We sell flying toys to retail chains, who reopen our price every year. Our next line needs a folding camera quadcopter that a beginner can carry in a bag and fly within a minute.

1. Volume: 100,000 a year.
2. Cost: aim for 15 US dollars ex works with battery, without handset and packing.
3. Folded, it fits our existing carry case, whose pocket is 145 × 105 × 66 mm.
4. Flying mass: 120 g at most.
5. Power: one 3.7 V lithium cell, 10.5 W in hover, 0.21 h of hover per charge.
6. Full throttle lifts at least 1.25 times its weight with the battery half empty.
7. The arms fold and unfold by hand without tools, and stay put in both positions, also in flight.
8. The battery comes out without tools and charges by itself from a micro-USB B lead.
9. 1080p live picture on a phone; the owner can tilt the view by hand from level to at least 40° down.
10. Control from our 2.4 GHz handset out to 80 m in the open, with automatic height hold.
11. A blocked rotor loses power within half a second.
12. The owner can change a broken blade with a small screwdriver.
13. Use: indoors and in calm, dry weather, 0 to 40 °C, from age 14.

The maker is a general toy and small-appliance factory. It has die casting, moulding, stamping, machining, board assembly, welding, printing and packing, and the usual suppliers of cells, motors, fasteners, springs, bearings, rubber and radio modules.

**Design reasoning**

**What 10.5 W and a 66 mm pocket ask for**

Ideal hover power falls as the rotor grows, so the rotors should be as large as the arms allow. I take 144 mm across. Hover then needs an estimated 2.7 mN·m at 4,900 rpm on each rotor. At 115 mm and equal efficiency, the motors would take a quarter more power and break the 10.5 W limit.

A rigid rotor of that size, folded lengthwise, would reach far past the 145 mm pocket. So each rotor has two loose blades on pins, which fold back along the arm and fly out straight when it spins.

**Two arms on each flank**

Laid end to end at one height, arms of 69 and 72 mm with their pods and roots need over 165 mm. Side by side they add about 11 mm on each flank, which makes the craft 115 mm wide against 105. I therefore stack them. The front arms hinge high at the shoulders and fold back; the rear arms hinge low at the hips and fold forward, 27.6 mm lower.

Opened by 123° and 125°, the rotor axes stand 156 mm apart in front, 168 mm behind and 148 mm along each side. Neighbouring discs stay at least 4 mm apart. The price is an order of unfolding: opened rear arms would bar the way of the long front legs, so the front arms open first.

**A motor that lies down**

Direct drive would need 2.7 / 0.74 + 0.08 = 3.7 A in each small brushed motor. That is 3.7² × 0.8 Ω = 11 W of heat in a 3 g can. Brushless motors would avoid this, but four of them with their controllers do not suit a 15 dollar product. I choose brushed 7 × 20 mm motors with a reduction of 48 : 9, or 5.33.

An upright motor beside a spur wheel, with its pinion under the arm's roof and a 1 mm cup round the can, would reach 3 + 0.3 + 20 + 1 - 10 - 6.8 = 7.5 mm below the rear feet. Raising the craft to suit makes it nearly 67 mm high, over the pocket. Laid along the arm, the can fits a section 10.8 × 11 mm, and its pinion drives a crown wheel in the pod.

| Per rotor | Needed | Available |
|---|---|---|
| Hover | 2.7 mN·m | 3.2 mN·m at 1 A |
| Full throttle, 6,200 rpm | 2.7 × (6,200/4,900)² = 4.3 mN·m | 5 mN·m at 1.5 A |

The wheel lies above the pinion, so lift and tooth force both hold it against the lower bush, which sets the mesh. The pinion is nylon and the wheel acetal, to run dry. A hardened stainless shaft, 2 mm across, runs in two bought bronze bushes held in one tube of the arm. Slots above and below the can let the downwash cool it.

**Hinges that hold without metal springs**

A ball and spring in each arm would add eight bought pieces. Instead, each arm's cover has a moulded tongue with a pip that drops into a dimple at each end of the swing. The dimple lies 0.3 mm past the hard stop, so the tongue stays bent and keeps the arm on its stop.

On the open arm, about 3 N/mm × 0.55 mm gives 1.65 N. On a 45° flank with friction of 0.3 (a factor of 1.86), at 5 mm radius, that resists 15 mN·m. The rotor's peak of 5 and the arm's own weight of 6 make 11. The folded arm resists 12 mN·m.

At full throttle a rotor lifts about 0.43 N, or 0.43 × 69 = 30 N·mm at a front hinge. If the hollow 5 mm post took all of it, it would see 30 / 12 mm³ = 2.5 MPa, where ABS yields near 40. For flight, the posts can be moulded with the hull; crash loads are still to be worked out and tested.

**A pack that charges alone**

A 700 mAh cell slides out of the tail in its own case, behind a moulded latch. A small board in its nose carries the micro-USB socket and a 0.3 A charger. A three-blade connector joins the pack to the flight board. Foam strips hold the cell, and the lid is welded on.

**Camera, boards and leads**

A tilt motor would cost more than it gives, so the camera barrel turns by hand through 45°, held by two rubber rings. The camera and the Wi-Fi video module are bought units. The video module sits behind slots in the belly. Its wire antenna is a quarter wave, 300,000 / 2,450 / 4 = 31 mm, and rises into the keel's nose.

The flight board carries the radio, motion sensor and barometer. A blocked motor would draw 3.7 / 0.8 = 4.6 A, so each motor has a shunt. The controller limits the current to 1.5 A and cuts a stalled motor after 0.2 s.

If a motor's transistor fails shorted, the controller cannot stop that rotor, and pulling the battery would bring fingers to a tail that the rear blades pass by about 3 mm. So one more transistor, the motor switch, feeds all four motors. The power button opens it through a latch that needs no controller, and the button's rim lies 22 mm from the nearest blade tips. The switch has 10 mΩ, so full throttle loses 4 × 1.5 × 0.01 = 0.06 V in it, or about 2 % of the lift.

Two leads per motor run inside the arm and leave by a window at the hinge. The lamp plug is of another type than the motor plugs, so a motor cannot be plugged in there.

**Twenty-six mouldings at 100,000 a year**

This volume pays for moulds, and moulding gives posts, saddles, ribs and latches at no extra step. Housings, arms and hubs are ABS, which takes tapping screws, cement and welding. Blades are PP, which bends rather than breaks. The light guides are diffusing PC.

Walls are about 1 mm to save mass, with 0.7° of draft. The arms open downward and the slots for their roots open at the shell's rim, so these pieces need no slides. The hub needs one, for its cross screw. The shaft is headed from wire, drilled, hardened and ground.

**Order of assembly and service**

1. Fit bushes, shaft, motor and cover to each arm.
2. From below, add the video module, camera, rear arms with their rotors, and belly to the hull.
3. From above, add the nose, flight board and front arms, and push in the flight board's six plugs.
4. Screw on the top shell from below, past the folded arms.
5. Fit the front rotors and the battery, then test.

For a new blade the owner removes the cross screw, then two screws under the hub. Dots mark which blades belong to which arm. A new motor means opening the top shell and one arm cover, and for a rear arm the belly too.

**Check against the brief**

| Need | Verdict |
|---|---|
| 1. 100,000 a year | Not shown: mould cavities and cycle times are to be worked out |
| 2. 15 dollars | Not costed, which must be done before release; brushed motors, moulded detents and hand tilt serve it |
| 3. Pocket | Met: 130 × 93 × 59 in 145 × 105 × 66 mm, with the blades laid back |
| 4. 120 g | To be weighed: 95 g is the aim, but the pieces add up to nearer 109 g |
| 5. Power and time | To be tested: 2.8 A × 3.7 V = 10.4 W; 0.7 Ah × 85 % / 2.8 A = 0.21 h; no margin, so a miss calls for lighter mouldings |
| 6. Lift | To be tested: estimated at 1.4 with a half-empty cell |
| 7. Folding | By hand: 34 / 69 = 0.5 N at the pod. Open arms keep to their stops until creep takes 1 - 11 / 15 = 27 % of the tongues' force; bent ABS can lose more, so a stiffer tongue must be worked out and tested. Start within a minute: to be timed |
| 8. Battery | Removal met, about 3 N on the latch; charging to be tested |
| 9. Picture and tilt | Tilt met, 45°; picture to be tested |
| 10. Range and height hold | To be tested |
| 11. Blocked rotor | To be tested: set to 0.2 s |
| 12. Blades | Met: three small cross-slotted screws |
| 13. Heat and cold | To be tested; for age 14, the risk from unguarded blades must be assessed too |

Weak spots that stay open:

- Nothing latches the folded blades, so they must be laid back before packing. A clip must be added, or the buyer asked whether this will do.
- The rear blade tips pass the battery's tail by about 3 mm, and by half that with all play used up. The tail must be made slimmer.
- The four motor plugs are alike, so a swapped pair may show only in the final test; they must be keyed apart.
- Brushes wear, which is the price of the cheap motors. Their life must be tested, and the buyer asked what he needs.

design.py (build123d, millimetres) builds the pieces and their assembly, and ends with product, the parts list, where each made piece names the folder of its shop programs. Part 1 of 3:

FILE: design.py
"""Folding camera quadcopter, folded. The nose points to -y; the aircraft's left side is +x."""

import functools
import math

from build123d import *


# ---- Mouldings and screws
SIDES = (1, -1)  # left, right
WALL, ARM_T, HULL_T, PACK_T = 1, 1, 1, 0.9  # covers and cases, arms, hull, battery case
DRAFT = 0.7  # degrees
LEAN = math.tan(math.radians(DRAFT))
END_PLAY = 0.15  # above and below each arm root
TINY, TINY_PILOT, TINY_CLEAR, TINY_HEAD_BORE = 1.2, 0.95, 1.3, 2.4  # tapping screw 1.2
SMALL, SMALL_PILOT, SMALL_CLEAR, SMALL_BOSS = 1.4, 1.1, 1.5, 3.2  # tapping screw 1.4
LARGE, LARGE_PILOT, LARGE_CLEAR, LARGE_BOSS = 1.7, 1.3, 1.9, 3.6  # tapping screw 1.7
WIDE_CLEAR, HEAD_BORE, HEAD_SINK = 1.8, 3, 1.2  # for 1.4 screws that lie far apart, and for their sunk heads
SCREW_HEADS = {TINY: (2.3, 1), SMALL: (2.7, 1.16), LARGE: (3.2, 1.41)}

# ---- Axes, on the left side
FRONT_PIVOT, FRONT_ROTOR, FRONT_Z, FRONT_SWING = (24, -17), (30.5, 51.7), 34.4, 123
REAR_PIVOT, REAR_ROTOR, REAR_Z, REAR_SWING = (27.6, 43.5), (31.9, -28.5), 6.8, 125
FRONT_HEADING, REAR_HEADING = 90, -88.4  # where the folded arms point
CAMERA_Y, CAMERA_Z, CAMERA_TILT = -43, 23.5, 45

# ---- Arms: x along the arm from the rotor axis, +y toward the body, z from the lower rim
ARM_W, ARM_H, ARM_EDGE = 10.8, 11, 0.6
POD_R, DOME_R, DOME_Z, POD_TOP = 9.5, 4.2, 13.9, 14.7
EAR_Y, EAR_D, EAR_TOP, EAR_RIB_D, LEG_TOP = 9.8, 3.3, 6.2, 2, 5.7
LOBE_H, KNUCKLE_R, SHOULDER = 8.3, 6.6, 5.6
LOBE = [(21, -10.6), (4.5, -10.6, 12), (-3.3, -7.2, 12), (-8.4, 0.5, 6), (-4, 7.4, 5), (5, 7.4, 5), (10.5, -1.5), (21, -2.2)]  # about the pivot
FRONT_STEP = [(18, -1.1), (11.2, -5.3), (11.6, -11.9)]  # where the beam of the front arm begins
RAMP_L, RAMP_DROP = 45, 1.9  # its top rises from there
LEG = [(6.5, 5.6), (10.3, 5.6, 1), (15.3, 2.8, 0.6)]
FRONT_FOOT, REAR_FOOT = [(12.2, 3.7), (13.1, 3.55, 1), (14.85, 2.1, 0.6)], [(9.2, 4), (11.3, 4, 1), (15, 2.1, 0.6)]
HEEL_X, HEEL_D, HEEL_TOP, HEEL_CORE, LEG_CORE_END = 12.4, 4.5, -14, 10, -22
POST_D, POST_PLAY, JOURNAL_D = 5, 0.25, 7.4  # hinge post
STUB_D, STUB_H, SPIGOT_D, SPIGOT_H = 5.3, 2, 4, 1.4  # a rear post is screwed to a stub of the belly; a front post ends in a socket of the top shell
# Detent: each dimple lies a little past its stop, so the pip stays on its flank and presses the arm home. The tongue (3 N/mm) stays 0.55 bent
# on the open arm and 0.45 on the folded one: 15 and 12 mN m, against the rotor's 5 and the arm's weight of 6. An arm lets go at 34 mN m
PIP_R, PIP_D, PIP_TIP, PIP_H = 5, 2.2, 0.9, 1.4
FOLDED_SEAT, OPEN_SEAT, DIMPLE_PAST, DIMPLE_CLEAR = 0.65, 0.55, 0.3, 0.15  # how deep the pip sits; along its path; under its tip
TONGUE_ROOT, TONGUE_W, TONGUE_T, TONGUE_LIFT, SLIT = -46, 4.4, 2.4, 3.7, 0.8
TONGUE_Y = {"front": -1, "rear": -0.3}
TONGUE_END = {"front": 0.2, "rear": -0.2}  # past the pip. A rear tongue ends square and short, so that the stub of its gate clears the journal
PIP_ANGLE, WINDOW_ANGLE = {"front": -62, "rear": -4}, {"front": 172, "rear": 156}
WINDOW_W, WINDOW_H = 3.6, 5.5  # way out for the motor leads
COVER_T, COVER_GAP, COVER_EAR_D, COVER_SINK, COVER_SCREW = 1, 0.1, 3.7, 0.9, (-39, 1)
EAR_SEAT = COVER_SINK + 1.2  # where the cover's ears meet the screw posts
COOLING_X, COOLING_PITCH, ROOF_VENT, ROOF_PITCH, COVER_VENT = -18.7, 2.5, (3.8, 1.5), (4.8, 3), (5.6, 1.3)  # the downwash passes over the motor's can
POD_HOLE_R, POD_HOLE_D = 4.8, 1.5
CREASE_X, CREASE_STEP = (-47, -58), 0.25  # a slanted step on the rear arm's inner flank, from foot to head
MARK_D, MARK_PITCH, BLADE_MARK_X, COVER_MARK_X = 1.4, 2.4, 6.5, -32.5  # one dot under A blades and their arms, two under B

# ---- Drive. The pod is too low for an upright can: the motor lies in the arm and drives a crown wheel
MOTOR_D, MOTOR_L, MOTOR_SHAFT, MOTOR_X, MOTOR_Z = 7, 20, 1, -8.7, 5.2
SADDLES, SADDLE_Z, MOTOR_GRIP, RIB, THIN_RIB = (-10.8, -26.6), 3, 0.1, 1.1, 0.9  # the saddles of arm and cover clamp the can between them
MODULE, PINION_TEETH, WHEEL_TEETH, SHIFT, PRESSURE, BACKLASH, MESH_GAP = 0.3, 9, 48, 0.3, 20, 0.06, 0.04
RATIO, ROTOR_RPM = WHEEL_TEETH / PINION_TEETH, 6200  # at full throttle
PINION_L, PINION_GAP, PINION_BORE = 3, 0.3, 0.97
# The wheel lies above the pinion, so lift and tooth force both hold it against the lower bush, which sets the mesh.
PITCH_Z = MOTOR_Z + MODULE * (PINION_TEETH / 2 + SHIFT) + MESH_GAP
WHEEL_Z = PITCH_Z + 1.25 * MODULE  # the roots of its teeth
CROWN_IN, CROWN_OUT, WHEEL_WEB, WHEEL_HUB_D, WHEEL_BORE, THRUST_D = 7, 7.9, 1, 4, 1.96, 3.7
SHAFT_D, SHAFT_PLAY, SHAFT_HEAD_D, SHAFT_HEAD_H, SHAFT_Z, SHAFT_TOP = 2, 0.04, 3.2, 0.6, 5.6, 20
SHAFT_FLAT, FLAT_Z = 0.65, 18.7  # the flat on the shaft's end clocks and drives the hub
BUSH_D, BUSH_L, TUBE_D, TUBE_Z = 4, 2, 6.3, 8.4
CRUSH = 0.0225  # the share of its diameter by which a pressed seat is tight
FLOAT = 0.3  # the rotor's end play: the wheel stops on the shaft's head and the hub on its end. At rest the wheel lies on the pinion

# ---- Rotor
PIN_X, PIN_D, PIN_SEAT, PLATE_W = 6.8, 2.9, 0.3, 7.2
HUB_Z, HUB_T, HUB_GAP, CAP_T, COLUMN_D, HUB_BORE = 16.2, 1.7, 4.6, 2.3, 4, 1.98
LOCK_Z, LOCK_SEAT, LOCK_L, LOCK_BOSS = 17.2, 1.9, 5, 4.2  # the lock screw's head seats in the hub; it passes through the shaft as a cross pin
COUNTER_W, COUNTER_L, COUNTER_Z = 7.2, 10.2, 15.1  # a half collar under the hub balances that head to 0.01 g mm
CAP_RIM, CAP_DISH, CAP_RING_D, CAP_HOLE_D = 0.9, 0.9, 5.6, 3
EYE_D, EYE_H, EYE_PLAY = 6.2, 3.2, 0.1
BLADE_L, BLADE_EDGE = 65, 0.75  # the edges are blunt so that they fill
BLADE_PLAN = [(0.8, 2.7), (5, 4.2), (12, 5.4), (24, 6.1), (38, 5.7), (50, 4.9), (59, 3.8), (63.6, 2.3), (BLADE_L, -0.2), (63.6, -2.6),
              (58, -3.8), (45, -5.6), (31, -7.9), (20, -10.2), (16.5, -10.4), (13, -9.2), (8.7, -6.2), (5, -4), (0.8, -2.7)]
# station, leading y and z, trailing y and z, camber, thickness
BLADE_ROWS = [(0.5, 3.6, 1.7, -3.6, 1.5, 0, 2.9), (6, 5.2, 3.1, -5.8, 0.7, 0.3, 1.9), (12, 6.2, 3.8, -9.8, -0.3, 0.7, 1.3), (18, 6.6, 4, -11.4, -0.6, 0.8, 1.1),
              (26, 6.7, 4, -10, 0.1, 0.7, 1), (36, 6.4, 4, -7.8, 0.9, 0.6, 0.95), (46, 5.8, 4, -6.1, 1.6, 0.5, 0.9), (56, 4.8, 4, -4.7, 2.2, 0.35, 0.85), (66, 3.6, 4, -3.6, 2.8, 0.2, 0.8)]
BLADE_MARK_Z, BLADE_MARK_RISE = 1.05, 0.15  # the dots follow the underside
BLADE_FOLD = {"front": {"outer": 97, "inner": 90}, "rear": {"outer": 98.5, "inner": 89}}  # degrees from straight, as stowed
BLADE_STOP = {"outer": 123, "inner": 120}  # past straight the other way, the root meets the hub's column
PAIR = ("outer", "inner")

# ---- Body: half outlines from nose to tail, as (x, y, corner radius)
NOSE = [(12.5, -57.2, 22), (18.4, -54.3, 4), (25.9, -44.7)]
PLAN = [*NOSE, (27.3, -35), (29.5, -15.7), (26.3, -9.5), (24.4, -3), (23.6, 11, 40), (21.6, 26, 40), (19.9, 36, 40), (18, 52), (17, 59), (15.1, 66.2, 2), (9.8, 69.3, 6), (5.5, 70.8), (3.6, 69.3)]
# y, height on the centre line, x and height of the crease, fall of the side facet
CROWN = [(-60, 42.1, 21, 41, 0.45), (-46, 44.5, 22.8, 43, 0.45), (-34, 46.3, 23.6, 44.8, 0.42), (-16, 47.9, 25.1, 45.9, 0.48),
         (2, 48.4, 26, 46.1, 0.5), (28, 47.4, 26, 45, 0.5), (52, 44.6, 26, 42.1, 0.5), (73, 40.7, 26, 38.2, 0.5)]
SHELL_T, SHOULDER_R, SEAM_Z = 1.05, 1.4, 38
DECK_TOP, SLOT_TOP, SLOT_END = FRONT_Z - END_PLAY, FRONT_Z + LOBE_H + END_PLAY, -2
DECK_Z, PAD_T, TRAY_Z, TRAY_T, TRAY_END = DECK_TOP - HULL_T, 1.6, 30.8, 1.15, -34
KEEL_Z, KEEL_X, KEEL_FRONT, KEEL_CHIN, KEEL_END = REAR_Z + ARM_H + END_PLAY, 14.9, -29, -24, 57.5
FLOOR_TOP = KEEL_Z + HULL_T
HIP = [(20, 34), (17.9, 52)]
LUG_FRONT, LUG_BACK = 35.2, 52
STOP_WALL, STOP_HORN = (32.5, 33.9), 3  # ends the rear arm's swing inward, and leans on the keel
PILLAR_X, PILLAR_BACK, TENON = 21.5, 53.7, (22, 26.4, 51.3, 52.8)  # ends its swing outward, and is keyed into the lug above
CHIN_Z, CHIN_RAKE = 25, 3
CHIN = [(14.2, -53.4), (24, -46.6), (25.9, -43.5), (26.3, -36), (14.2, -36)]
CHIN_LEAN = [CHIN_RAKE, 2.6, 2.6, 1, 1.6]
VENT_X, VENT_Z, VENT_H = (-0.6, 3.6), 26.3, 3.2
SHOULDER_SCREW, WAIST_SCREW, BELLY_SCREW, PILOT_DEPTH = (17, -28.5), (16.8, 27), (9, -4), 6  # a driver reaches them past the folded arms
CRADLE_SCREW, CRADLE_PEG, PEG_D = (9.8, -32.3), (5, -32.3), 1.6
LEAD_HOLE, CAMERA_HOLE, HOLE_SIZE = (15.4, 40.5), (9.6, -42), (3.3, 7)  # the plugs pass through them
# Behind the end of the slot, a block in hull and shell meets the root of the opened front arm, and a web backs the block
OPEN_STOP = [(9, LOBE[0][1] - 0.03), (10.4, LOBE[0][1] - 0.03), (11.2, -12.6), (9, -13.9)]
SHELL_WEB, HULL_WEB = (26.7, -33.9), ((25.3, -33), (23.3, -36.1))
FOLD_STOP_Y, FOLD_STOP_TOP = 14, 36.2
RAIL_Y, RAIL_RAMP, RAIL_PLAY = (31, 47), 32, 0.2  # a rail of the top shell holds the battery down; a ramp leads under it
CENTRING_Y, CENTRING_PLAY = (0.5, 7, 16), 0.12  # wedges in the keel centre the battery's nose before it meets its plug
AIR_WINDOW_X, AIR_WINDOWS, AIR_WINDOW_R = 11.3, ((-21.5, -11), (6.5, 28.5), (33.2, 48)), 2  # in the keel's floor
AIR_BAY = (4, -0.5)  # beside the Wi-Fi module's front boss the middle window reaches forward to here
BELLY_Z, BELLY_FRONT = REAR_Z - END_PLAY - PAD_T, -8
BELLY_BOSS_Z = BELLY_Z + HEAD_SINK + 1.2
PANEL_Y, PANEL_L, PANEL_W, LOUVRE = 19, 24, 21, (4.4, 1.4)
GROOVE_PITCH, INLET_Y, INLET = 29, -14, (7, 2)

# ---- Nose
FASCIA_ROWS = [(29.5, 1), (33, 1.7), (40.3, 1.6), (43.2, 0.7)]  # height, thickness
FASCIA_FACE = [(0, 31.7), (21, 31.2), (27.2, 30.5), (27.2, 40.3), (24.5, 41.9), (18.5, 42.3), (0, 42.7)]
FASCIA_END, FASCIA_GAP, RECESS_FLOOR = -45, 0.1, 1.1
RECESS = [(19.9, 32.5), (19.9, 38.7), (10.9, 39.3), (10.9, 40.6)]
GRILLE_BARS = [(1.3, 2.3), (4, 5.9), (7, 9.8)]  # x at the foot and at the head
GRILLE_Z, GRILLE_ROWS, GRILLE_PITCH, BAR, BAR_H = 33.6, 4, 1.6, 0.5, 0.35
BAR_ROOT = 1.1  # the bars widen behind their faces
GRILLE_TOP = GRILLE_Z + GRILLE_ROWS * GRILLE_PITCH
LAMP_BAR = [(9.7, 35.4), (10.5, 34.6), (12, 36.1), (16.7, 36.1), (18.2, 34.6), (19.1, 35.4), (17.2, 37.3), (11.5, 37.3)]
GUIDE_X, GUIDE_Z, GUIDE_T = (9.2, 19.1), (33.6, 37.8), 1  # flange of a light guide
LAMP_SCREW_X, LAMP_Z, LAMP_LUG_Y, LAMP_LUG_T, LED_X = 20.8, 35.9, -45.4, 1.3, 14
LAMP_BOARD, LAMP_BOARD_CORNER, LAMP_BOARD_Y = (47, 6, 0.8), 1, LAMP_LUG_Y + LAMP_LUG_T + 0.1  # screwed to the fascia, it drops in behind the hull's lugs

# ---- Button and boards
BUTTON_Y, BUTTON_D, BUTTON_TOP, BUTTON_PLAY, BEZEL_D, BUTTON_STROKE = 0.4, 8.5, 48.3, 0.2, 10.6, 0.25
COLLAR_Z, FLANGE_D, KEY_W, BUTTON_LIFT = 45.2, 10.8, 1.2, 0.4  # the button is pressed onto its switch, clear of the collar
BOARD, BOARD_CORNER, BOARD_Y, BOARD_Z, BOARD_HOLES = (40, 30, 0.8), 2, 7, 38.4, (17.3, 11)
BOARD_TOP = BOARD_Z + BOARD[2]
SWITCH_W, SWITCH_BASE, SWITCH_H, PLUNGER_D, STEM_D, STEM_GRIP = 5.2, 1, 4.3, 2, 4, 2
PLUG_PITCH, PLUG_L, PLUG_H = 1.25, 5.5, 3.4  # 1.25 mm wire-to-board plug in its side-entry header
LAMP_PLUG_PITCH, LAMP_PLUG_L, LAMP_PLUG_H, LAMP_PLUG_INSET = 1.2, 4.3, 1.4, 0.5  # JST ACH, pressed in from above: no motor's plug fits it
MOTOR_PLUG_X, LAMP_PLUG_X, WIFI_PLUG_X = 12.5, 7.1, 5.6
BAROMETER_AT, BAROMETER, FOAM, FOAM_R = (6.5, 6), (2.5, 2, 1), (4, 4, 2), 0.8  # on the board
MOTOR_SWITCH_AT, MOTOR_SWITCH = (-7.5, -3), (3.3, 3.3, 1)  # the transistor that feeds all four motors
FOAM_TOP = BOARD_TOP + BAROMETER[2] + 0.67 * FOAM[2]
ANTENNA_AT = (-7.8, 13.2)
WIFI_ANTENNA_X, WIFI_ANTENNA_TIP = -6, (-20, 29.5)  # y and z of its free end in the keel's nose
WIFI, WIFI_Y, WIFI_Z, WIFI_HOLES = (18, 31, 0.8), 17.5, 13, (6.8, 13.3)

# ---- Camera
BARREL_R, BARREL_W, LENS_FACE, BEZEL_H, LENS_RING_D, LENS_D, CAMERA_WALL = 7, 12, 7.6, 10.4, 9, 7.2, 1.15
AXLE_D, AXLE_BORE, AXLE_L, AXLE_PLAY = 4, 1.8, 8.3, 0.25
RING_CORD, RING_SQUEEZE = 1, 0.2  # O-ring 4 x 1
CHEEK_X, CHEEK_R, CHEEK_SWEEP = (BARREL_W / 2 + RING_CORD - RING_SQUEEZE, 12.4), (8.2, 6.8), 1.3
FIN_W, FIN_Y, FIN_Z = 3, (2.6, 3.8), 8.3
GLASS_R, GLASS_Z = 2.3, 6.4
SENSOR_W, SENSOR_H, SENSOR_Y, SENSOR_RIB_X = 9, 7.6, (-3.6, 1.2), 2.3

# ---- Battery
CELL, CELL_Y, CELL_PLAY = (23, 50, 7), 32.6, 0.5
CELL_PAD, CELL_PAD_X, CELL_LIFT = (40, 4, 3), 8, 2.2  # foam strips under and over the cell, squeezed to CELL_LIFT
PACK_X, PACK_FRONT, PACK_Z, PACK_LEAD = 13.3, -1, FLOOR_TOP + 0.05, (0.6, 0.35)
PACK_FLOOR = PACK_Z + PACK_T
PACK_SEAM = PACK_FLOOR + CELL[2] + 2 * CELL_LIFT
PACK_TAIL = [(PACK_X, 61, 3), (9.3, 68, 3)]  # tapered, to clear the rear rotors
PACK_TOP, GRIP_Y, GRIP_TOP = PACK_SEAM + 0.95, 58, SEAM_Z - 0.3
GRIP_RIBS, GRIP_RIB_H = (58.4, 61.1, 63.8), 0.7
PIN_PITCH, PIN_Z, SOCKET_L, SOCKET_H, CONTACT, FUNNEL = 2.5, 29.4, 6.3, 3.6, (0.5, 2), 0.4  # three-blade battery connector of 2.5 pitch
USB, USB_MOUTH, USB_OVERHANG = (7.5, 5, 2.5), (6.9, 1.85), 0.9  # micro-USB B socket, under the blade socket
GUARD_T, CHARGER, CHARGER_CORNER = 0.8, (21, 5.2, 0.8), 0.8  # protection board, and the charge board in front of it
CHARGE_LAMP, CHARGE_LEADS, CHARGER_RIB_X = (7.1, 1.3), ((9.3, -1), (9.3, 1)), 6.5  # its lamp, its holes for plus and minus, and the ribs under it
BATTERY_PINS_Y, BATTERY_PLUG_FRONT, BATTERY_PLUG_BACK = -5.5, -6.8, PACK_FRONT - 0.5
# The latch's pad stands proud behind the keel. It frees the barb at 3 N, and meets a stop of the lid before the tongue is overbent or reaches the cell.
LATCH_Y, LATCH_W, LATCH_T, LATCH_LIFT, BARB_Y, BARB_H, LATCH_HOLE = (42, 65.8), 10, 1.5, 5.2, 56.5, 1, (11, 6)
PRESS_Y, PRESS_Z, LATCH_STOP_Y, LATCH_STOP_W = 60, 16.4, 65.2, 4
LATCH_PLAY, PACK_PLAY, CATCH_END = 0.15, 0.3, 59.3  # behind the barb, and before the pack


# ---- Shapes that many pieces share
def turned(point, angle):
    c, s = math.cos(math.radians(angle)), math.sin(math.radians(angle))
    return (point[0] * c - point[1] * s, point[0] * s + point[1] * c)


def moved(corners, x, y):
    return [(c[0] + x, c[1] + y, *c[2:]) for c in corners]


def flipped(corners):
    """The same outline on the other side of the centre line."""
    return [(-c[0], *c[1:]) for c in reversed(corners)]


def both(half):
    return half + [c for c in flipped(half) if c[0]]


def sided(corners, side):
    return corners if side > 0 else flipped(corners)


def oblong(x0, x1, y0, y1, r=0):
    return [(x0, y0, r), (x1, y0, r), (x1, y1, r), (x0, y1, r)]


def strut(a, b):
    """The outline of a rib from one point to another."""
    way = (Vector(b) - Vector(a)).normalized() * (RIB / 2)
    return [(x + k * way.Y, y - k * way.X) for (x, y), k in ((a, 1), (b, 1), (b, -1), (a, -1))]


def sides(corners, inset=0.0, z=0.0):
    """The edges of an outline through corners (x, y, radius), its sides moved inward by inset: one number, or one for each side."""
    points, n = [Vector(c[0], c[1], z) for c in corners], len(corners)
    hand = math.copysign(1, sum(points[k - 1].cross(points[k]).Z for k in range(n)))
    insets = inset if isinstance(inset, list) else [inset] * n
    ways = [(points[(k + 1) % n] - points[k]).normalized() for k in range(n)]
    stops = []
    for k, corner in enumerate(corners):
        come, go = ways[k - 1], ways[k]
        sine = come.cross(go).Z
        at = points[k] + (go * insets[k - 1] - come * insets[k]) * (hand / sine)
        if len(corner) > 2 and corner[2]:
            r = max(corner[2] - insets[k] * math.copysign(1, sine * hand), 0.2)
            half = math.radians(come.get_angle(go)) / 2
            reach = r * math.tan(half)
            stops.append([at - come * reach, at + (go - come).normalized() * (r / math.cos(half) - r), at + go * reach])
        else:
            stops.append([at])
    edges = []
    for k, stop in enumerate(stops):
        edges += [Edge.make_three_point_arc(*stop)] if len(stop) > 1 else []
        edges.append(Edge.make_line(stop[-1], stops[(k + 1) % n][0]))
    return edges


def outline(corners, inset=0.0, z=0.0):
    return Wire(sides(corners, inset, z))


def ruled(*sections):
    """A straight loft through sections of like edges, whose flat faces stay planes."""
    faces = [Face(Wire(sections[0])), Face(Wire(sections[-1]))]
    for lower, upper in zip(sections, sections[1:]):
        for a, b in zip(lower, upper):
            quad = [a @ 0, a @ 1, b @ 1, b @ 0]
            flat = a.geom_type == GeomType.LINE and abs((a % 0).cross((quad[3] - quad[0]).normalized()).dot(b % 0)) < 1e-9
            faces.append(Face(Wire.make_polygon(quad)) if flat else Face.make_surface_from_curves(a, b))
    return Solid(Shell(faces)).fix()


def lofted(corners, *levels):
    """An outline carried through levels (z, inset)."""
    return ruled(*(sides(corners, inset, z) for z, inset in levels))


def drafted(corners, z0, z1, inset=0.0):
    """An outline that has its size at z0 and narrows by the draft toward z1."""
    return lofted(corners, (z0, inset), (z1, inset + abs(z1 - z0) * LEAN))


def slab(corners, z0, z1, inset=0.0):
    return Solid.extrude(Face(outline(corners, inset, z0)), (0, 0, z1 - z0))


def boss(at, z0, z1, d):
    """A round boss that is d across at its tip z0 and grows by the draft toward its root z1."""
    return Solid.make_cone(d / 2, d / 2 + abs(z1 - z0) * LEAN, abs(z1 - z0), Plane((*at, z0), z_dir=(0, 0, z1 - z0)))


def rod(at, z0, z1, d):
    return Solid.make_cylinder(d / 2, abs(z1 - z0), Plane((*at, min(z0, z1))))


def lofted_round(at, *levels):
    """A round body through levels (z, diameter)."""
    profile = [(0, levels[0][0]), *((d / 2, z) for z, d in levels), (0, levels[-1][0])]
    return Pos(*at) * Solid.revolve(Face(Plane.XZ * outline(profile)), 360, Axis.Z)


def bore(at, z0, z1, d, lead=0.2, lean=0.0):
    """A hole from its mouth z0 to z1, with a lead-in."""
    depth = abs(z1 - z0)
    profile = [(0, 0), ((d + depth * lean) / 2 + lead, 0), ((d + depth * lean) / 2, lead), ((d - depth * lean) / 2, depth), (0, depth)]
    return Plane((*at, z0), z_dir=(0, 0, z1 - z0)) * Solid.revolve(Face(Plane.XZ * outline(profile)), 360, Axis.Z)


def pilot(at, z0, z1, d):
    """The cored hole of a tapping screw: d across halfway down, with draft."""
    return bore(at, z0, z1, d, 0.15, LEAN)


def rib(corners, tip, root):
    """A rib that has the outline at its tip and grows by the draft toward its root."""
    return lofted(corners, (tip, 0), (root, -abs(root - tip) * LEAN))


def from_front(corners, y0, y1, inset0=0.0, inset1=0.0):
    """An outline in x and z, carried from y0 to y1."""
    return Plane.XZ * lofted(corners, (-y0, inset0), (-y1, inset1))


def pair(at):
    return [at, (-at[0], *at[1:])]


def mirrored(piece, plane):
    with BuildPart() as other:
        add(piece)
        mirror(about=plane, mode=Mode.REPLACE)
    return other.part


# ---- Arms. The front left and the rear right one are drawn; the others are their mirror images.
def pivot_of(kind):
    """The hinge axis in the arm's own coordinates."""
    pivot, rotor, heading = (FRONT_PIVOT, FRONT_ROTOR, FRONT_HEADING) if kind == "front" else (REAR_PIVOT, REAR_ROTOR, REAR_HEADING)
    x, y = turned((pivot[0] - rotor[0], pivot[1] - rotor[1]), -heading)
    return x, abs(y)


def about_pivot(kind, r, angle):
    return moved([turned((r, 0), angle)], *pivot_of(kind))[0]


def beam_plan(kind):
    x, y = pivot_of(kind)
    end = moved(FRONT_STEP, x, y) if kind == "front" else [(x + SHOULDER - 2, ARM_W / 2), (x + SHOULDER - 2, 0), (x + SHOULDER, -1), (x + SHOULDER, -ARM_W / 2)]
    return [(-4, -ARM_W / 2), (-4, ARM_W / 2), *end]


def knuckle_neck():
    """Where the room in a rear knuckle opens into the beam."""
    x = pivot_of("rear")[0]
    return oblong(x + 1, x + 10, -1.6, ARM_W / 2 - 0.2)


@functools.cache
def pod(inset=0.0, foot=0.0):
    r, rim, dome_r, dome_z = POD_R - inset, ARM_H + 0.15 - inset * 0.75, DOME_R - inset, DOME_Z - inset * 0.7
    with BuildPart() as shape:
        with BuildSketch(Plane.XZ):
            with BuildLine():
                Polyline((dome_r, dome_z), (dome_r - 0.1, POD_TOP - inset), (0, POD_TOP - inset), (0, foot), (r - foot * LEAN, foot), (r - rim * LEAN, rim))
                RadiusArc((r - rim * LEAN, rim), (dome_r, dome_z), -16)
            make_face()
        revolve(axis=Axis.Z)
    return shape.part


def arm_body(kind, inset=0.0, foot=0.0):
    """The arm's outer body or, with an inset, the room in it."""
    pivot, top = pivot_of(kind), ARM_H - inset
    with BuildPart() as shape:
        add(pod(inset, foot))
        edge = [(top, inset + top * LEAN)] if inset else [(top - ARM_EDGE, top * LEAN), (top, ARM_EDGE + top * LEAN)]
        add(lofted(beam_plan(kind), (foot, inset + foot * LEAN), *edge))
        if kind == "front":
            with BuildSketch(Plane.XZ):
                start = pivot[0] + FRONT_STEP[1][0] - 1
                Polygon((start, top - RAMP_DROP), (start + RAMP_L, top + 0.1), (start, top + 0.1), align=None)
            extrude(amount=ARM_W, both=True, mode=Mode.SUBTRACT)
            add(drafted(moved(LOBE, *pivot), foot, LOBE_H - inset, inset + foot * LEAN))
        else:
            add(boss(pivot, top, foot, 2 * (KNUCKLE_R - inset - top * LEAN)))
            if inset:
                add(drafted(knuckle_neck(), foot, top, inset))
    return shape.part


def across(half):
    """A leg's outline from its half."""
    return half + [(c[0], -c[1], *c[2:]) for c in reversed(half)]


def leg_pocket(kind):
    """The core that hollows a leg from above."""
    end = LEG_CORE_END if kind == "front" else ARM_T - REAR_Z
    mouth = across([(POD_R + 0.1, 4.3), (10.2, 4.2), (14.1, 2.1)])
    floor = across([(12, 2.8), (12.3, 2.7), (13.8, 1.5)] if kind == "front" else [(10.1, 3.2), (11, 3.15), (14, 1.6)])
    return drafted(across(LEG), LEG_TOP + 1, ARM_T, ARM_T + 0.08).fuse(ruled(sides(mouth, 0, ARM_T), sides(floor, 0, end)))


def lead_window(kind):
    return Pos(*pivot_of(kind)) * Rot(0, 0, WINDOW_ANGLE[kind]) * drafted(oblong(JOURNAL_D / 2 + 0.8, 11, -WINDOW_W / 2, WINDOW_W / 2), -1, WINDOW_H)


def ear_slot(foot):
    """Room under the screw posts for the cover's ears."""
    return slab(oblong(-COVER_EAR_D / 2 - COVER_GAP, COVER_EAR_D / 2 + COVER_GAP, -EAR_Y - 3, EAR_Y + 3), foot, EAR_SEAT)


def motor_seat():
    return Solid.make_cylinder((MOTOR_D - MOTOR_GRIP) / 2, MOTOR_L, Plane((MOTOR_X, 0, MOTOR_Z), z_dir=(-1, 0, 0)))


def saddle_mouth():
    """The flared way into the arm's saddles."""
    half = (MOTOR_D - MOTOR_GRIP) / 2
    return Plane.YZ * slab(both([(half + 0.4, SADDLE_Z), (half + 0.02, SADDLE_Z + 1), (half - 0.001, MOTOR_Z + 0.05)]), MOTOR_X - MOTOR_L, MOTOR_X)


def crush_seat(d, mouth, floor):
    """Eight flats that a bush or a plunger crushes, behind a lead-in."""
    corner = d * (1 - CRUSH) / 2 / math.cos(math.pi / 8)
    return lofted([turned((corner, 0), 45 * k) for k in range(8)], (mouth, -0.15), (mouth + math.copysign(0.25, floor - mouth), 0), (floor, 0))


@functools.cache
def arm(kind):
    pivot, roof, inner = pivot_of(kind), ARM_H - ARM_T / 2, ARM_W / 2 - ARM_T / 2
    root_h, ground, foot = (LOBE_H, -FRONT_Z, FRONT_FOOT) if kind == "front" else (ARM_H, -REAR_Z, REAR_FOOT)
    ears, (screw_x, screw_y), low_roof = [(0, EAR_Y), (0, -EAR_Y)], COVER_SCREW, roof - 0.1 - RAMP_DROP * 0.6 * (kind == "front")
    with BuildPart() as piece:
        # faceted leg; the long front one ends in a round heel
        add(drafted(across(LEG), 0, LEG_TOP))
        add(ruled(sides(across([(POD_R - ARM_T + 0.1, LEG[0][1]), *LEG[1:]])), sides(across(foot), 0, ground)))
        if kind == "front":
            add(boss((HEEL_X, 0), ground, HEEL_TOP, HEEL_D))
            add(boss((HEEL_X, 0), ground + HEEL_CORE, ground, HEEL_D / 2 - 0.1), mode=Mode.SUBTRACT)
        add(leg_pocket(kind), mode=Mode.SUBTRACT)
        add(arm_body(kind))
        # screw posts on the pod wall, with a slim rib above each
        add([*(boss(at, EAR_TOP, 0, EAR_D) for at in ears), *(boss((x, y * 0.96), ARM_H, EAR_TOP, EAR_RIB_D) for x, y in ears)])
        add([arm_body(kind, ARM_T), ear_slot(0)], mode=Mode.SUBTRACT)
        with BuildSketch(Plane.XY.offset(ARM_H)):
            with Locations((COOLING_X, 0)):
                with GridLocations(*ROOF_PITCH, 3, 2):
                    SlotOverall(*ROOF_VENT)
        extrude(amount=-ARM_H / 2, mode=Mode.SUBTRACT)
        if kind == "rear":
            (foot_x, head_x), head = CREASE_X, ARM_H - ARM_EDGE - 0.4
            add(ruled(sides(oblong(head_x - 1, foot_x, inner, ARM_W / 2 + CREASE_STEP)), sides(oblong(head_x - 0.8, head_x, inner, ARM_W / 2 + CREASE_STEP - head * LEAN), 0, head)))
        # motor saddles: their flanks grip the can, and their crowns set its height
        seat = [Pos(0, 0, MOTOR_GRIP / 2) * cut for cut in (motor_seat(), saddle_mouth())]
        add([rib(oblong(x - RIB / 2, x + RIB / 2, -inner, inner), SADDLE_Z + 0.2, roof - 0.2) - seat for x in SADDLES])
        # one tube for both bushes, the motor's end rib, the cover's boss with the rib that its tongue bends about, and the hinge journal
        add([boss((0, 0), TUBE_Z, POD_TOP - ARM_T / 2, TUBE_D),
             rib(moved(oblong(-RIB, 0, -2, 2), MOTOR_X - MOTOR_L - 0.15, 0), MOTOR_Z + 2.2, roof - 0.1 - 0.5 * (kind == "front")),
             boss(COVER_SCREW, TONGUE_T, low_roof, SMALL_BOSS), rib(oblong(TONGUE_ROOT + 0.2, screw_x, screw_y - RIB / 2, screw_y + RIB / 2), TONGUE_T, low_roof),
             boss(pivot, 0, root_h - ARM_T / 2, JOURNAL_D)])
        add([crush_seat(BUSH_D, TUBE_Z, TUBE_Z + BUSH_L), crush_seat(BUSH_D, POD_TOP, POD_TOP - BUSH_L), boss((0, 0), POD_TOP, TUBE_Z, BUSH_D - 1),
             *(pilot(at, EAR_SEAT, EAR_TOP - 0.75, SMALL_PILOT) for at in ears), pilot(COVER_SCREW, TONGUE_T, TONGUE_T + 4.6, SMALL_PILOT),
             boss(pivot, root_h, 0, POST_D + POST_PLAY), lead_window(kind)], mode=Mode.SUBTRACT)
    return piece.part


def tongue_box(kind):
    """Corners of the detent tongue: its free end lies toward the hinge."""
    return about_pivot(kind, PIP_R, PIP_ANGLE[kind])[0] - PIP_D / 2 - TONGUE_END[kind], TONGUE_ROOT, TONGUE_Y[kind], TONGUE_Y[kind] + TONGUE_W


def marks(x, dots):
    """Places of the dots that tell the two hands apart."""
    return [(x + MARK_PITCH * (k - (dots - 1) / 2), 0) for k in range(dots)]


@functools.cache
def cover(kind, dots):
    """Closes the arm from below, clamps the motor and carries the detent"""
    pivot, inset, ears = pivot_of(kind), ARM_T + COVER_GAP, [(0, EAR_Y), (0, -EAR_Y)]
    x0, x1, y0, y1 = tongue_box(kind)
    with BuildPart() as piece:
        with BuildSketch():
            Circle(POD_R - inset)
            add([Face(outline(plan, inset)) for plan in (beam_plan(kind), moved(LOBE, *pivot) if kind == "front" else knuckle_neck())])
            # the plate ends short of the hinge, which its pad closes; only the tongue reaches in
            add([Face(outline(oblong(pivot[0] - 20, x, y, 20))) for x, y in ((x1, y0 - SLIT), (pivot[0] + 7, -20))], mode=Mode.SUBTRACT)
            with Locations((COOLING_X, 0)):
                with GridLocations(COOLING_PITCH, 0, 5, 1):
                    SlotOverall(*COVER_VENT, rotation=90, mode=Mode.SUBTRACT)
            with PolarLocations(POD_HOLE_R, 6):
                Circle(POD_HOLE_D / 2, mode=Mode.SUBTRACT)
        extrude(amount=COVER_T)
        # two ribs stiffen it from screw to screw; between them stand the lower saddles and the stop for the motor's face
        edge = ARM_W / 2 - inset - 0.1
        add([rib(moved(oblong(COVER_SCREW[0], -POD_HOLE_R, -RIB / 2, RIB / 2), 0, side * (edge - RIB / 2)), SADDLE_Z, COVER_T) for side in SIDES])
        add([rib(oblong(x - RIB / 2, x + RIB / 2, 0.4 - edge, edge - 0.4), SADDLE_Z, COVER_T) - motor_seat() for x in SADDLES])
        add(lofted(moved(oblong(0, RIB, -2, 2), MOTOR_X + 0.1, 0), (COVER_T, 0), (SADDLE_Z - 0.4, 0.02), (SADDLE_Z, 0.25)))
        add([rod(at, 0, 0.2, MARK_D) for at in marks(COVER_MARK_X, dots)], mode=Mode.SUBTRACT)
        with BuildSketch():
            corner = [(x0, y0 + 1.4), (x0 + 2.4, y0)] if kind == "front" else [(x0, y0)]
            Polygon(*corner, (COVER_SCREW[0] + 2.6, y0), (COVER_SCREW[0] + 2.6, y1), (x0, y1), align=None)
            with Locations(COVER_SCREW):
                Circle(HEAD_BORE / 2 + 1.15)
            with Locations(pivot):
                Circle(JOURNAL_D / 2 + 0.15, mode=Mode.SUBTRACT)
        extrude(amount=TONGUE_T)
        # the ears stand higher than the plate, so that the screw heads end level with the rim
        with BuildSketch(Plane.XY.offset(COVER_SINK)):
            SlotCenterToCenter(2 * EAR_Y, COVER_EAR_D, rotation=90)
            Circle(POD_R - inset - 1.6, mode=Mode.SUBTRACT)
        extrude(amount=EAR_SEAT - COVER_SINK)
        for at, d in (*((ear, SMALL_CLEAR) for ear in ears), (COVER_SCREW, WIDE_CLEAR)):
            add([rod(at, 0, COVER_SINK, HEAD_BORE), rod(at, 0, TONGUE_T, d)], mode=Mode.SUBTRACT)
        add(lofted_round(about_pivot(kind, PIP_R, PIP_ANGLE[kind]), (-PIP_H, PIP_TIP), ((PIP_D - PIP_TIP) / 2 - PIP_H, PIP_D), (0, PIP_D)))
        add(slab(oblong(x0 - PIP_D, x0, y0, y1), -PIP_H, 0), mode=Mode.SUBTRACT)  # the pip ends with the tongue
    return piece.part


def make_front_left_arm():
    return arm("front")


def make_front_right_arm():
    return mirrored(arm("front"), Plane.XZ)


def make_rear_right_arm():
    return arm("rear")


def make_rear_left_arm():
    return mirrored(arm("rear"), Plane.XZ)


def make_front_left_cover():
    return cover("front", 2)


def make_front_right_cover():
    return mirrored(cover("front", 1), Plane.XZ)


def make_rear_right_cover():
    return cover("rear", 2)


def make_rear_left_cover():
    return mirrored(cover("rear", 1), Plane.XZ)


# ---- Drive
def involute(angle):
    return math.tan(angle) - angle


BASE_R = MODULE * PINION_TEETH / 2 * math.cos(math.radians(PRESSURE))
TOOTH_ANGLE = (math.pi / 2 + 2 * SHIFT * math.tan(math.radians(PRESSURE))) / PINION_TEETH + involute(math.radians(PRESSURE))  # half a tooth, on the base circle


def make_pinion():
    root, tip = MODULE * (PINION_TEETH / 2 + SHIFT - 1.15), MODULE * (PINION_TEETH / 2 + SHIFT + 1)
    flank = [turned((r, 0), math.degrees(TOOTH_ANGLE - involute(math.acos(BASE_R / r)))) for r in (BASE_R, (BASE_R + tip) / 2, tip)]
    heel = turned((root - 0.1, 0), math.degrees(TOOTH_ANGLE))
    with BuildSketch() as tooth:
        with BuildLine():
            Line(heel, flank[0])
            ThreePointArc(*flank)
            mirror(about=Plane.XZ)
            for x, y in (heel, flank[-1]):
                Line((x, y), (x, -y))
        make_face()
    with BuildPart() as piece:
        with BuildSketch():
            Circle(root)
            with PolarLocations(0, PINION_TEETH):
                add(tooth.sketch)
            Circle(PINION_BORE / 2, mode=Mode.SUBTRACT)
        extrude(amount=PINION_L)
    return piece.part


def crown_section(r):
    """A crown tooth at radius r: the rack that meshes with the pinion at that radius's speed."""
    rolling = r / RATIO
    angle = math.acos(BASE_R / rolling)
    side = []
    for z in (WHEEL_Z, PITCH_Z - 0.9 * MODULE):
        gap = rolling * (TOOTH_ANGLE - involute(angle)) + (rolling + MOTOR_Z - z) * math.tan(angle) + BACKLASH
        side.append((math.pi * r / WHEEL_TEETH - max(gap, 0.1), z))
    return Plane.YZ * outline(both(side), 0, r)


def make_crown_wheel():
    tooth = Solid.make_loft([crown_section(CROWN_IN), crown_section(CROWN_OUT)], ruled=True)
    with BuildPart() as piece:
        add(rod((0, 0), WHEEL_Z, WHEEL_Z + WHEEL_WEB, 2 * CROWN_OUT + 0.1))
        add([rod((0, 0), SHAFT_Z, WHEEL_Z, WHEEL_HUB_D), rod((0, 0), WHEEL_Z, TUBE_Z, THRUST_D)])
        with PolarLocations(0, WHEEL_TEETH):
            add(tooth)
        add(bore((0, 0), SHAFT_Z, TUBE_Z, WHEEL_BORE, 0.15), mode=Mode.SUBTRACT)
        with PolarLocations((CROWN_IN + WHEEL_HUB_D / 2) / 2, 6):
            Hole(1.6)
    return piece.part


def shaft_profile():
    """Head, knurled wheel seat and journal, as (radius, z)."""
    seat, journal = SHAFT_D / 2, (SHAFT_D - SHAFT_PLAY) / 2
    return [(0, SHAFT_Z - SHAFT_HEAD_H), (SHAFT_HEAD_D / 2, SHAFT_Z - SHAFT_HEAD_H), (SHAFT_HEAD_D / 2, SHAFT_Z), (seat, SHAFT_Z), (seat, TUBE_Z - 0.3), (journal, TUBE_Z - 0.2),
            (journal, SHAFT_TOP - 0.3), (journal - 0.2, SHAFT_TOP), (0, SHAFT_TOP)]


def make_rotor_shaft():
    with BuildPart() as piece:
        with BuildSketch(Plane.XZ):
            Polygon(*shaft_profile(), align=None)
        revolve(axis=Axis.Z)
        with Locations((SHAFT_FLAT, 0, FLAT_Z)):
            Box(SHAFT_D, SHAFT_D, SHAFT_TOP - FLAT_Z, align=(Align.MIN, Align.CENTER, Align.MIN), mode=Mode.SUBTRACT)
        add(Plane.XZ * rod((0, LOCK_Z), -SHAFT_D, SHAFT_D, TINY_CLEAR), mode=Mode.SUBTRACT)
    return piece.part


def make_bush():
    with BuildPart() as piece:
        with BuildSketch():
            Circle(BUSH_D / 2)
            Circle(SHAFT_D / 2, mode=Mode.SUBTRACT)
        extrude(amount=BUSH_L)
        chamfer(piece.edges().filter_by(GeomType.CIRCLE), 0.1)
    return piece.part


def make_motor():
    """The can, behind its face at z = 0."""
    with BuildPart() as piece:
        Cylinder(MOTOR_D / 2, MOTOR_L, align=(Align.CENTER, Align.CENTER, Align.MAX))
        chamfer(piece.edges().filter_by(GeomType.CIRCLE), 0.25)
        add(rod((0, 0), 1 - MOTOR_L, 0, MOTOR_SHAFT + 0.04), mode=Mode.SUBTRACT)
    return piece.part


def make_motor_shaft():
    with BuildPart() as piece:
        add(rod((0, 0), 1.05 - MOTOR_L, PINION_GAP + PINION_L, MOTOR_SHAFT))
    return piece.part


# ---- Rotor
PINS = [(PIN_X, 0), (-PIN_X, 0)]
HUB_TOP, HUB_W = HUB_Z + HUB_T, PLATE_W + 0.3
CAP_Z = HUB_TOP + HUB_GAP


def lock_hole():
    """The seat of the screw's head, and its pilot through both sides of the column, which ends in a cone for the screw's point."""
    levels = [(HUB_W / 2, TINY_HEAD_BORE), (LOCK_SEAT, TINY_HEAD_BORE), (LOCK_SEAT, TINY_PILOT + 0.25), (LOCK_SEAT - 0.1, TINY_PILOT + 0.03),
              (-COLUMN_D / 2 - 0.3, TINY_PILOT - 0.03), (LOCK_SEAT - LOCK_L - 0.2, 0.4)]
    return Plane.XZ * lofted_round((0, LOCK_Z), *levels)


def make_hub():
    key = [(SHAFT_FLAT + 0.02, SHAFT_TOP), (SHAFT_FLAT + 0.02, FLAT_Z + 0.5), (HUB_BORE / 2 + 0.1, FLAT_Z + 0.1), (HUB_BORE / 2 + 0.1, SHAFT_TOP)]
    with BuildPart() as piece:
        with BuildSketch(Plane.XY.offset(HUB_Z)):
            SlotCenterToCenter(2 * PIN_X, HUB_W)
        extrude(amount=HUB_T)
        with BuildSketch(Plane.XY.offset(HUB_TOP)):
            SlotCenterToCenter(2 * PIN_X, PLATE_W - 1.3)
            Rectangle(SMALL_BOSS, HUB_W, mode=Mode.SUBTRACT)
            with Locations(*PINS):
                Circle(PIN_D / 2 + 0.9, mode=Mode.SUBTRACT)
        extrude(amount=-0.4, mode=Mode.SUBTRACT)
        with BuildSketch(Plane.XY.offset(COUNTER_Z)):
            SlotOverall(COUNTER_L, COUNTER_W)
            split(bisect_by=Plane.XZ, keep=Keep.BOTTOM)
        extrude(amount=HUB_Z - COUNTER_Z)
        add(boss((0, 0), CAP_Z, HUB_Z + 1, COLUMN_D))
        add(rod((0, 0), POD_TOP + FLOAT, HUB_Z, THRUST_D))
        add(Plane.XZ * rod((0, LOCK_Z), 0, HUB_W / 2, LOCK_BOSS))
        # the blind bore stops on the shaft's end, with a key for its flat
        add([bore((0, 0), POD_TOP + FLOAT, SHAFT_TOP, HUB_BORE, 0.15), rod((0, 0), SHAFT_TOP + WALL, CAP_Z, HUB_BORE), lock_hole()], mode=Mode.SUBTRACT)
        add(from_front(key, -HUB_BORE / 2, HUB_BORE / 2))
        for at in PINS:
            add(rod(at, HUB_TOP - PIN_SEAT, HUB_TOP, PIN_D + 0.1), mode=Mode.SUBTRACT)
            add(rod(at, HUB_Z, HUB_TOP, SMALL_CLEAR), mode=Mode.SUBTRACT)
    return piece.part

def make_hub_cap():
    top, shoulder = CAP_Z + CAP_T, HUB_TOP + EYE_H + 2 * EYE_PLAY
    with BuildPart() as piece:
        with BuildSketch(Plane.XY.offset(CAP_Z)):
            SlotCenterToCenter(2 * PIN_X, PLATE_W)
        extrude(amount=CAP_T)
        chamfer(piece.edges().group_by(Axis.Z)[-1], 0.2)
        with BuildSketch(Plane.XY.offset(top)):
            SlotCenterToCenter(2 * PIN_X, PLATE_W - 2 * CAP_RIM)
        extrude(amount=-CAP_DISH, mode=Mode.SUBTRACT)
        with Locations((0, 0, top - CAP_DISH / 2)):
            Cone(CAP_RING_D / 2, CAP_RING_D / 2 - 0.5, CAP_DISH)
        add(bore((0, 0), top, CAP_Z, CAP_HOLE_D), mode=Mode.SUBTRACT)
        # the blade pins bottom in the hub, so the screws cannot clamp the blades
        for at in PINS:
            add(rod(at, shoulder, CAP_Z, PIN_D + 1.3))
            add(boss(at, HUB_TOP - PIN_SEAT, shoulder, PIN_D - 0.08))
            add(bore(at, HUB_TOP - PIN_SEAT, top, SMALL_PILOT, 0.1), mode=Mode.SUBTRACT)
            add(rod(at, CAP_Z + 0.4, top, SMALL_CLEAR), mode=Mode.SUBTRACT)
    return piece.part


def blade_line(row, side):
    """Leading, middle and trailing point of the upper (1) or lower (-1) face, or of the camber line (0)."""
    x, lead_y, lead_z, trail_y, trail_z, camber, thick = row
    edge = side * max(BLADE_EDGE, thick - 0.9) / 2
    return [Vector(x, lead_y, lead_z + edge), Vector(x, (lead_y + trail_y) / 2, (lead_z + trail_z) / 2 + camber + 0.02 + side * thick / 2), Vector(x, trail_y, trail_z + edge)]


def blade_section(row):
    upper, lower = blade_line(row, 1), blade_line(row, -1)[::-1]
    return Wire([Edge.make_bezier(*through(upper)), Edge.make_line(upper[-1], lower[0]), Edge.make_bezier(*through(lower)), Edge.make_line(lower[-1], upper[0])])


def through(points):
    """Control points of the parabola through three points."""
    a, b, c = points
    return a, b * 2 - (a + c) / 2, c


@functools.cache
def blade(dots):
    """Turns anticlockwise, seen from above."""
    with BuildPart() as piece:
        add(Solid.make_loft([blade_section(row) for row in BLADE_ROWS]))
        with BuildSketch(Plane.XY.offset(-3)):
            with BuildLine():
                Spline(*BLADE_PLAN)
                Line(BLADE_PLAN[-1], BLADE_PLAN[0])
            make_face()
        extrude(amount=10, mode=Mode.INTERSECT)
        add(rod((0, 0), 0, EYE_H, EYE_D))
        add(bore((0, 0), EYE_H, 0, PIN_D + 2 * EYE_PLAY), mode=Mode.SUBTRACT)
        for x, y in marks(BLADE_MARK_X, dots):
            face = BLADE_MARK_Z + (x - BLADE_MARK_X) * BLADE_MARK_RISE
            add(rod((x, y), face, face + WALL, MARK_D))
    return piece.part


def make_blade_a():
    return blade(1)


def make_blade_b():
    return mirrored(blade(2), Plane.XZ)


# ---- Body
@functools.cache
def crown_loft(drop):
    sections = []
    for y, top, crease_x, crease_z, fall in CROWN:
        side = [Vector(crease_x, y, crease_z - drop), Vector(34, y, crease_z - drop - fall * (34 - crease_x)), Vector(34, y, 25)]
        chain = side + [Vector(-p.X, y, p.Z) for p in reversed(side)]
        sections.append(Wire([*(Edge.make_line(a, b) for a, b in zip(chain, chain[1:])), Edge.make_bezier(*through([chain[-1], Vector(0, y, top - drop), chain[0]]))]))
    return Solid.make_loft(sections)


@functools.cache
def shell_body(inset=0.0):
    """The top shell's outer body or, with an inset, the room under it."""
    return drafted(both(PLAN), SEAM_Z - bool(inset), 50, inset) & crown_loft(inset * SHELL_T / WALL)


def opened(corners):
    """Points about the front arm's pivot, where they lie when the arm is open."""
    return moved([turned(c, FRONT_HEADING - FRONT_SWING) for c in corners], *FRONT_PIVOT)


def arm_slot(side, z0, z1):
    """It ends on the leading flank of the opened front arm."""
    inner, outer = opened([(along, FRONT_STEP[-1][1] - 0.03) for along in (0, 25)])
    return drafted(sided([inner, outer, (40, SLOT_END), (inner[0], SLOT_END)], side), z0, z1, -abs(z1 - z0) * LEAN * (z0 > z1))


def front_post(at):
    """The hollow post of the hull that a front arm turns on. The top shell's socket takes its spigot and stops on its shoulder."""
    tip = SLOT_TOP + SPIGOT_H
    return boss(at, SLOT_TOP, DECK_TOP, POST_D + 0.05) + lofted_round(at, (SLOT_TOP, SPIGOT_D), (tip - 0.4, SPIGOT_D - 0.03), (tip, SPIGOT_D - 0.8))


def rear_post(at, tip, root):
    """The post that a rear arm turns on."""
    return lofted_round(at, (tip, POST_D - 0.7), (tip + 0.25, POST_D - 0.15), (root, POST_D + 0.06))


def hinge_stub(at, top):
    return lofted_round(at, (top, STUB_D), (top + STUB_H - 0.3, STUB_D - 0.05), (top + STUB_H, STUB_D - 0.6))


def dimples(kind, side, top):
    """The two detent dimples in the pad under an arm."""
    pivot, heading, swing, hand = (FRONT_PIVOT, FRONT_HEADING, -FRONT_SWING, 1) if kind == "front" else (REAR_PIVOT, REAR_HEADING, REAR_SWING, -1)
    past, floor, cuts = math.copysign(math.degrees(DIMPLE_PAST / PIP_R), swing), PIP_TIP + 2 * (DIMPLE_PAST - DIMPLE_CLEAR), []
    for angle, seat in ((-past, FOLDED_SEAT), (swing + past, OPEN_SEAT)):
        (x, y), depth = moved([turned((PIP_R, 0), heading + hand * PIP_ANGLE[kind] + angle)], *pivot)[0], seat + DIMPLE_CLEAR
        cuts.append(lofted_round((side * x, y), (top - depth, floor), (top, floor + 2 * depth)))
    return cuts


def shell_openings():
    """What opens the top shell's wall from below: the arm slots and a notch behind the grille."""
    return [*(arm_slot(side, SEAM_Z - 1, SLOT_TOP) for side in SIDES), drafted(oblong(-GRILLE_BARS[-1][1], GRILLE_BARS[-1][1], -70, -54), SEAM_Z - 1, GRILLE_TOP)]


def button_key(grow=0.0):
    return oblong(-KEY_W / 2 - grow, KEY_W / 2 + grow, BUTTON_D / 2 - 0.5, FLANGE_D / 2 + 5 * grow - 0.1)


def battery_rail():
    (front, knee), foot = RAIL_Y, PACK_TOP + RAIL_PLAY
    end = knee + (50 - foot) / math.tan(math.radians(RAIL_RAMP))
    return ruled(sides(oblong(-THIN_RIB / 2, THIN_RIB / 2, front, knee), 0, foot), sides(oblong(-THIN_RIB / 2, THIN_RIB / 2, front, end), (foot - 50) * LEAN, 50))


@functools.cache
def make_top_shell():
    centre = (0, BUTTON_Y)
    with BuildPart() as inside:
        # the sockets of the hinge posts bear on the arms' roots
        add([boss(at, SLOT_TOP, 50, JOURNAL_D - 0.6) for at in pair(FRONT_PIVOT)])
        for at, post, stop in zip(pair(SHOULDER_SCREW), pair(FRONT_PIVOT), pair(SHELL_WEB)):
            add([rib(strut(at, post), SLOT_TOP + END_PLAY, 50), rib(strut(at, stop), SEAM_Z + 0.2, 50)])
        add([rib(strut(*pair(FRONT_PIVOT)), SLOT_TOP + END_PLAY, 50), *(rib(sided(opened(OPEN_STOP), side), SEAM_Z + 0.1, 50) for side in SIDES)])
        add([boss(spot, DECK_TOP, 50, SMALL_BOSS) for at in (SHOULDER_SCREW, WAIST_SCREW) for spot in pair(at)])
        # the battery's rail, ribs that keep the fascia's bosses in their lugs, and one that presses the foam on the barometer
        add(battery_rail())
        add([rib(strut((x, LAMP_LUG_Y - 3), (x, LAMP_LUG_Y - 0.5)), LAMP_Z + SMALL_BOSS / 2 + 0.06, 50) for x in (LAMP_SCREW_X, -LAMP_SCREW_X)])
        add(rib(moved(strut((-FOAM[0] / 2, BOARD_Y), (FOAM[0] / 2, BOARD_Y)), *BAROMETER_AT), FOAM_TOP, 50))
        add(boss(centre, COLLAR_Z, 50, FLANGE_D + 0.3))
        add(crown_loft(SHELL_T / 2), mode=Mode.INTERSECT)
    with BuildPart() as piece:
        add(shell_body())
        shoulders = piece.faces().filter_by(lambda face: abs(face.normal_at().Z) < 0.1).filter_by_position(Axis.Y, NOSE[-1][1], FRONT_PIVOT[1])
        fillet(shoulders.edges().filter_by(lambda edge: edge.bounding_box().min.Z > SEAM_Z + 1), SHOULDER_R)
        add(shell_body(WALL), mode=Mode.SUBTRACT)
        add(shell_openings(), mode=Mode.SUBTRACT)
        add(inside.part)
        add([pilot(spot, DECK_TOP, DECK_TOP + PILOT_DEPTH, SMALL_PILOT) for at in (SHOULDER_SCREW, WAIST_SCREW) for spot in pair(at)], mode=Mode.SUBTRACT)
        add([bore(at, SLOT_TOP, SLOT_TOP + SPIGOT_H + 0.15, SPIGOT_D + 0.08) for at in pair(FRONT_PIVOT)], mode=Mode.SUBTRACT)
        # button opening with its lead-in, bevel and keyway
        add([boss(centre, 50, COLLAR_Z, BUTTON_D + 2 * BUTTON_PLAY - 0.05), lofted_round(centre, (COLLAR_Z, BUTTON_D + 1.2), (COLLAR_Z + 0.6, BUTTON_D))], mode=Mode.SUBTRACT)
        with Locations((*centre, BUTTON_TOP - 0.3)):
            Cone(BUTTON_D / 2, BEZEL_D / 2 + 0.1, 1.2, mode=Mode.SUBTRACT)
        add(slab(moved(button_key(BUTTON_PLAY), *centre), COLLAR_Z, COLLAR_Z + 1.4), mode=Mode.SUBTRACT)
    return piece.part


def make_button():
    flange, plunger = COLLAR_Z - BUTTON_LIFT, BOARD_TOP + SWITCH_H
    with BuildPart() as piece:
        add(boss((0, 0), BUTTON_TOP, flange, BUTTON_D))
        chamfer(piece.edges().group_by(Axis.Z)[-1], 0.25)
        add(rod((0, 0), flange - 1, flange, FLANGE_D))
        add(slab(button_key(), flange, flange + 1.3))
        add(boss((0, 0), BUTTON_TOP - 1.3, flange - 1, BUTTON_D - 2 * WALL), mode=Mode.SUBTRACT)
        # the stem grips the switch's plunger and stops on its end
        add(boss((0, 0), plunger - STEM_GRIP, BUTTON_TOP - 1, STEM_D))
        add([crush_seat(PLUNGER_D, plunger - STEM_GRIP, plunger), boss((0, 0), BUTTON_TOP - 1.3, plunger, 1.2)], mode=Mode.SUBTRACT)
        # moulded ring and bar that the finger feels
        with BuildSketch(Plane.XY.offset(BUTTON_TOP)):
            Circle(2.3)
            Circle(1.8, mode=Mode.SUBTRACT)
            with Locations((0, -2)):
                Rectangle(1.8, 2, mode=Mode.SUBTRACT)
            with Locations((0, -1.4)):
                Rectangle(0.5, 2.8)
        extrude(amount=-0.25, mode=Mode.SUBTRACT)
    return piece.part


def plan_at(y):
    """The point of the body's outline at y."""
    a, b = next((a, b) for a, b in zip(PLAN, PLAN[1:]) if a[1] <= y < b[1])
    return (a[0] + (b[0] - a[0]) * (y - a[1]) / (b[1] - a[1]), y)


@functools.cache
def hull_body(inset=0.0):
    """The hull's outer body or, with an inset, the room in it: deck, nose tray, chins, keel and hips."""
    top, tray = SEAM_Z + bool(inset), TRAY_Z + inset * TRAY_T / HULL_T
    keel = [sides(oblong(-x, x, y, KEEL_END + 3 * inset), inset * 1.1, z) for x, y, z in
            ((KEEL_X - 0.22, KEEL_CHIN, KEEL_Z + inset), (KEEL_X - 0.06, KEEL_FRONT - 0.6, DECK_Z + 0.3 + inset), (KEEL_X, KEEL_FRONT - 0.8, top))]
    with BuildPart() as shape:
        add(drafted(both([c for c in PLAN if c[1] < HIP[0][1]] + [plan_at(HIP[0][1] + 0.5)]), top, DECK_Z + inset, inset))
        add(drafted(both([*NOSE, plan_at(TRAY_END - 1.5)]), DECK_Z + 1 + inset, tray, inset + 0.15))
        add(drafted(oblong(-KEEL_X + 0.3, KEEL_X - 0.3, TRAY_END - 6, KEEL_FRONT + 3), DECK_Z + 1 + inset, tray, inset))
        add(ruled(*keel))
        # the hips lean in above the lugs, so that they leave the upper half of the mould
        lean = (top - KEEL_Z) * 0.01
        add(lofted(both(HIP), (KEEL_Z + inset, [inset * 1.5 - lean, inset * 1.1 + lean] * 2), (top, inset * 1.05)))
        add(drafted(both([plan_at(HIP[1][1] - 0.5 - 2 * inset), plan_at(KEEL_END + 1.3 * inset)]), top, DECK_Z + inset, inset + 0.1))
        for side in SIDES:
            floor, flank = inset * 1.1, inset * 1.2
            rise = (TRAY_Z - CHIN_Z - floor) / (TRAY_Z - CHIN_Z)
            chin = lofted(CHIN, (CHIN_Z + floor, [flank + v * rise for v in CHIN_LEAN]), (TRAY_Z, flank + 0.3), (TRAY_Z + 0.5 + floor, flank + 0.29))
            add(chin if side > 0 else chin.mirror(Plane.YZ))
    return shape.part


def chin_plane():
    """Origin at the middle of the chin's front edge, y into the chin."""
    (x0, y0), (x1, y1) = CHIN[:2]
    return Plane(((x0 + x1) / 2, (y0 + y1) / 2, 0), x_dir=(x1 - x0, y1 - y0, 0), z_dir=(0, 0, 1))


def hull_openings():
    """What opens the hull's walls from above: arm slots and nose."""
    return [*(arm_slot(side, SEAM_Z + 1, DECK_TOP) for side in SIDES),
            drafted(oblong(-LAMP_SCREW_X - 2.5, LAMP_SCREW_X + 2.5, -62, LAMP_LUG_Y - 0.2), SEAM_Z + 1, TRAY_Z + TRAY_T + 0.45)]


def stop_pillar():
    """Its slanted face meets the shoulder of the opened rear arm."""
    near, far = (moved([turned((SHOULDER - 0.1, across_arm), REAR_HEADING + REAR_SWING)], *REAR_PIVOT)[0] for across_arm in (5.2, 8))
    return [(KEEL_X - 1.3, near[1]), near, far, (far[0], PILLAR_BACK), (PILLAR_X, PILLAR_BACK), (PILLAR_X - 2, LUG_BACK), (KEEL_X - 1.3, LUG_BACK)]


def lug(z0, z1, reach, front):
    """The plate above or below a rear knuckle; its front edge reaches out to x = reach."""
    tip, back = stop_pillar()[1], PILLAR_BACK + 0.3
    with BuildPart() as shape:
        with BuildSketch(Plane.XY.offset(z0)):
            Polygon((KEEL_X - 1.5, front), (reach, front), (tip[0] + 0.4, tip[1]), (TENON[1] + 1.4, back), (PILLAR_X - 0.7, back), (PILLAR_X - 2.4, LUG_BACK - 0.3), (KEEL_X - 1.5, LUG_BACK - 0.3), align=None)
            with Locations(REAR_PIVOT):
                Circle(KNUCKLE_R)
            mirror(about=Plane.YZ)
        extrude(amount=z1 - z0)
    return shape.part


def board_holes():
    """Two screws on one diagonal, two pegs on the other."""
    x, y = BOARD_HOLES
    return [(x, -y), (-x, y)], [(-x, -y), (x, y)]


def wifi_holes():
    return [(WIFI_HOLES[0], -WIFI_HOLES[1]), (-WIFI_HOLES[0], WIFI_HOLES[1])]
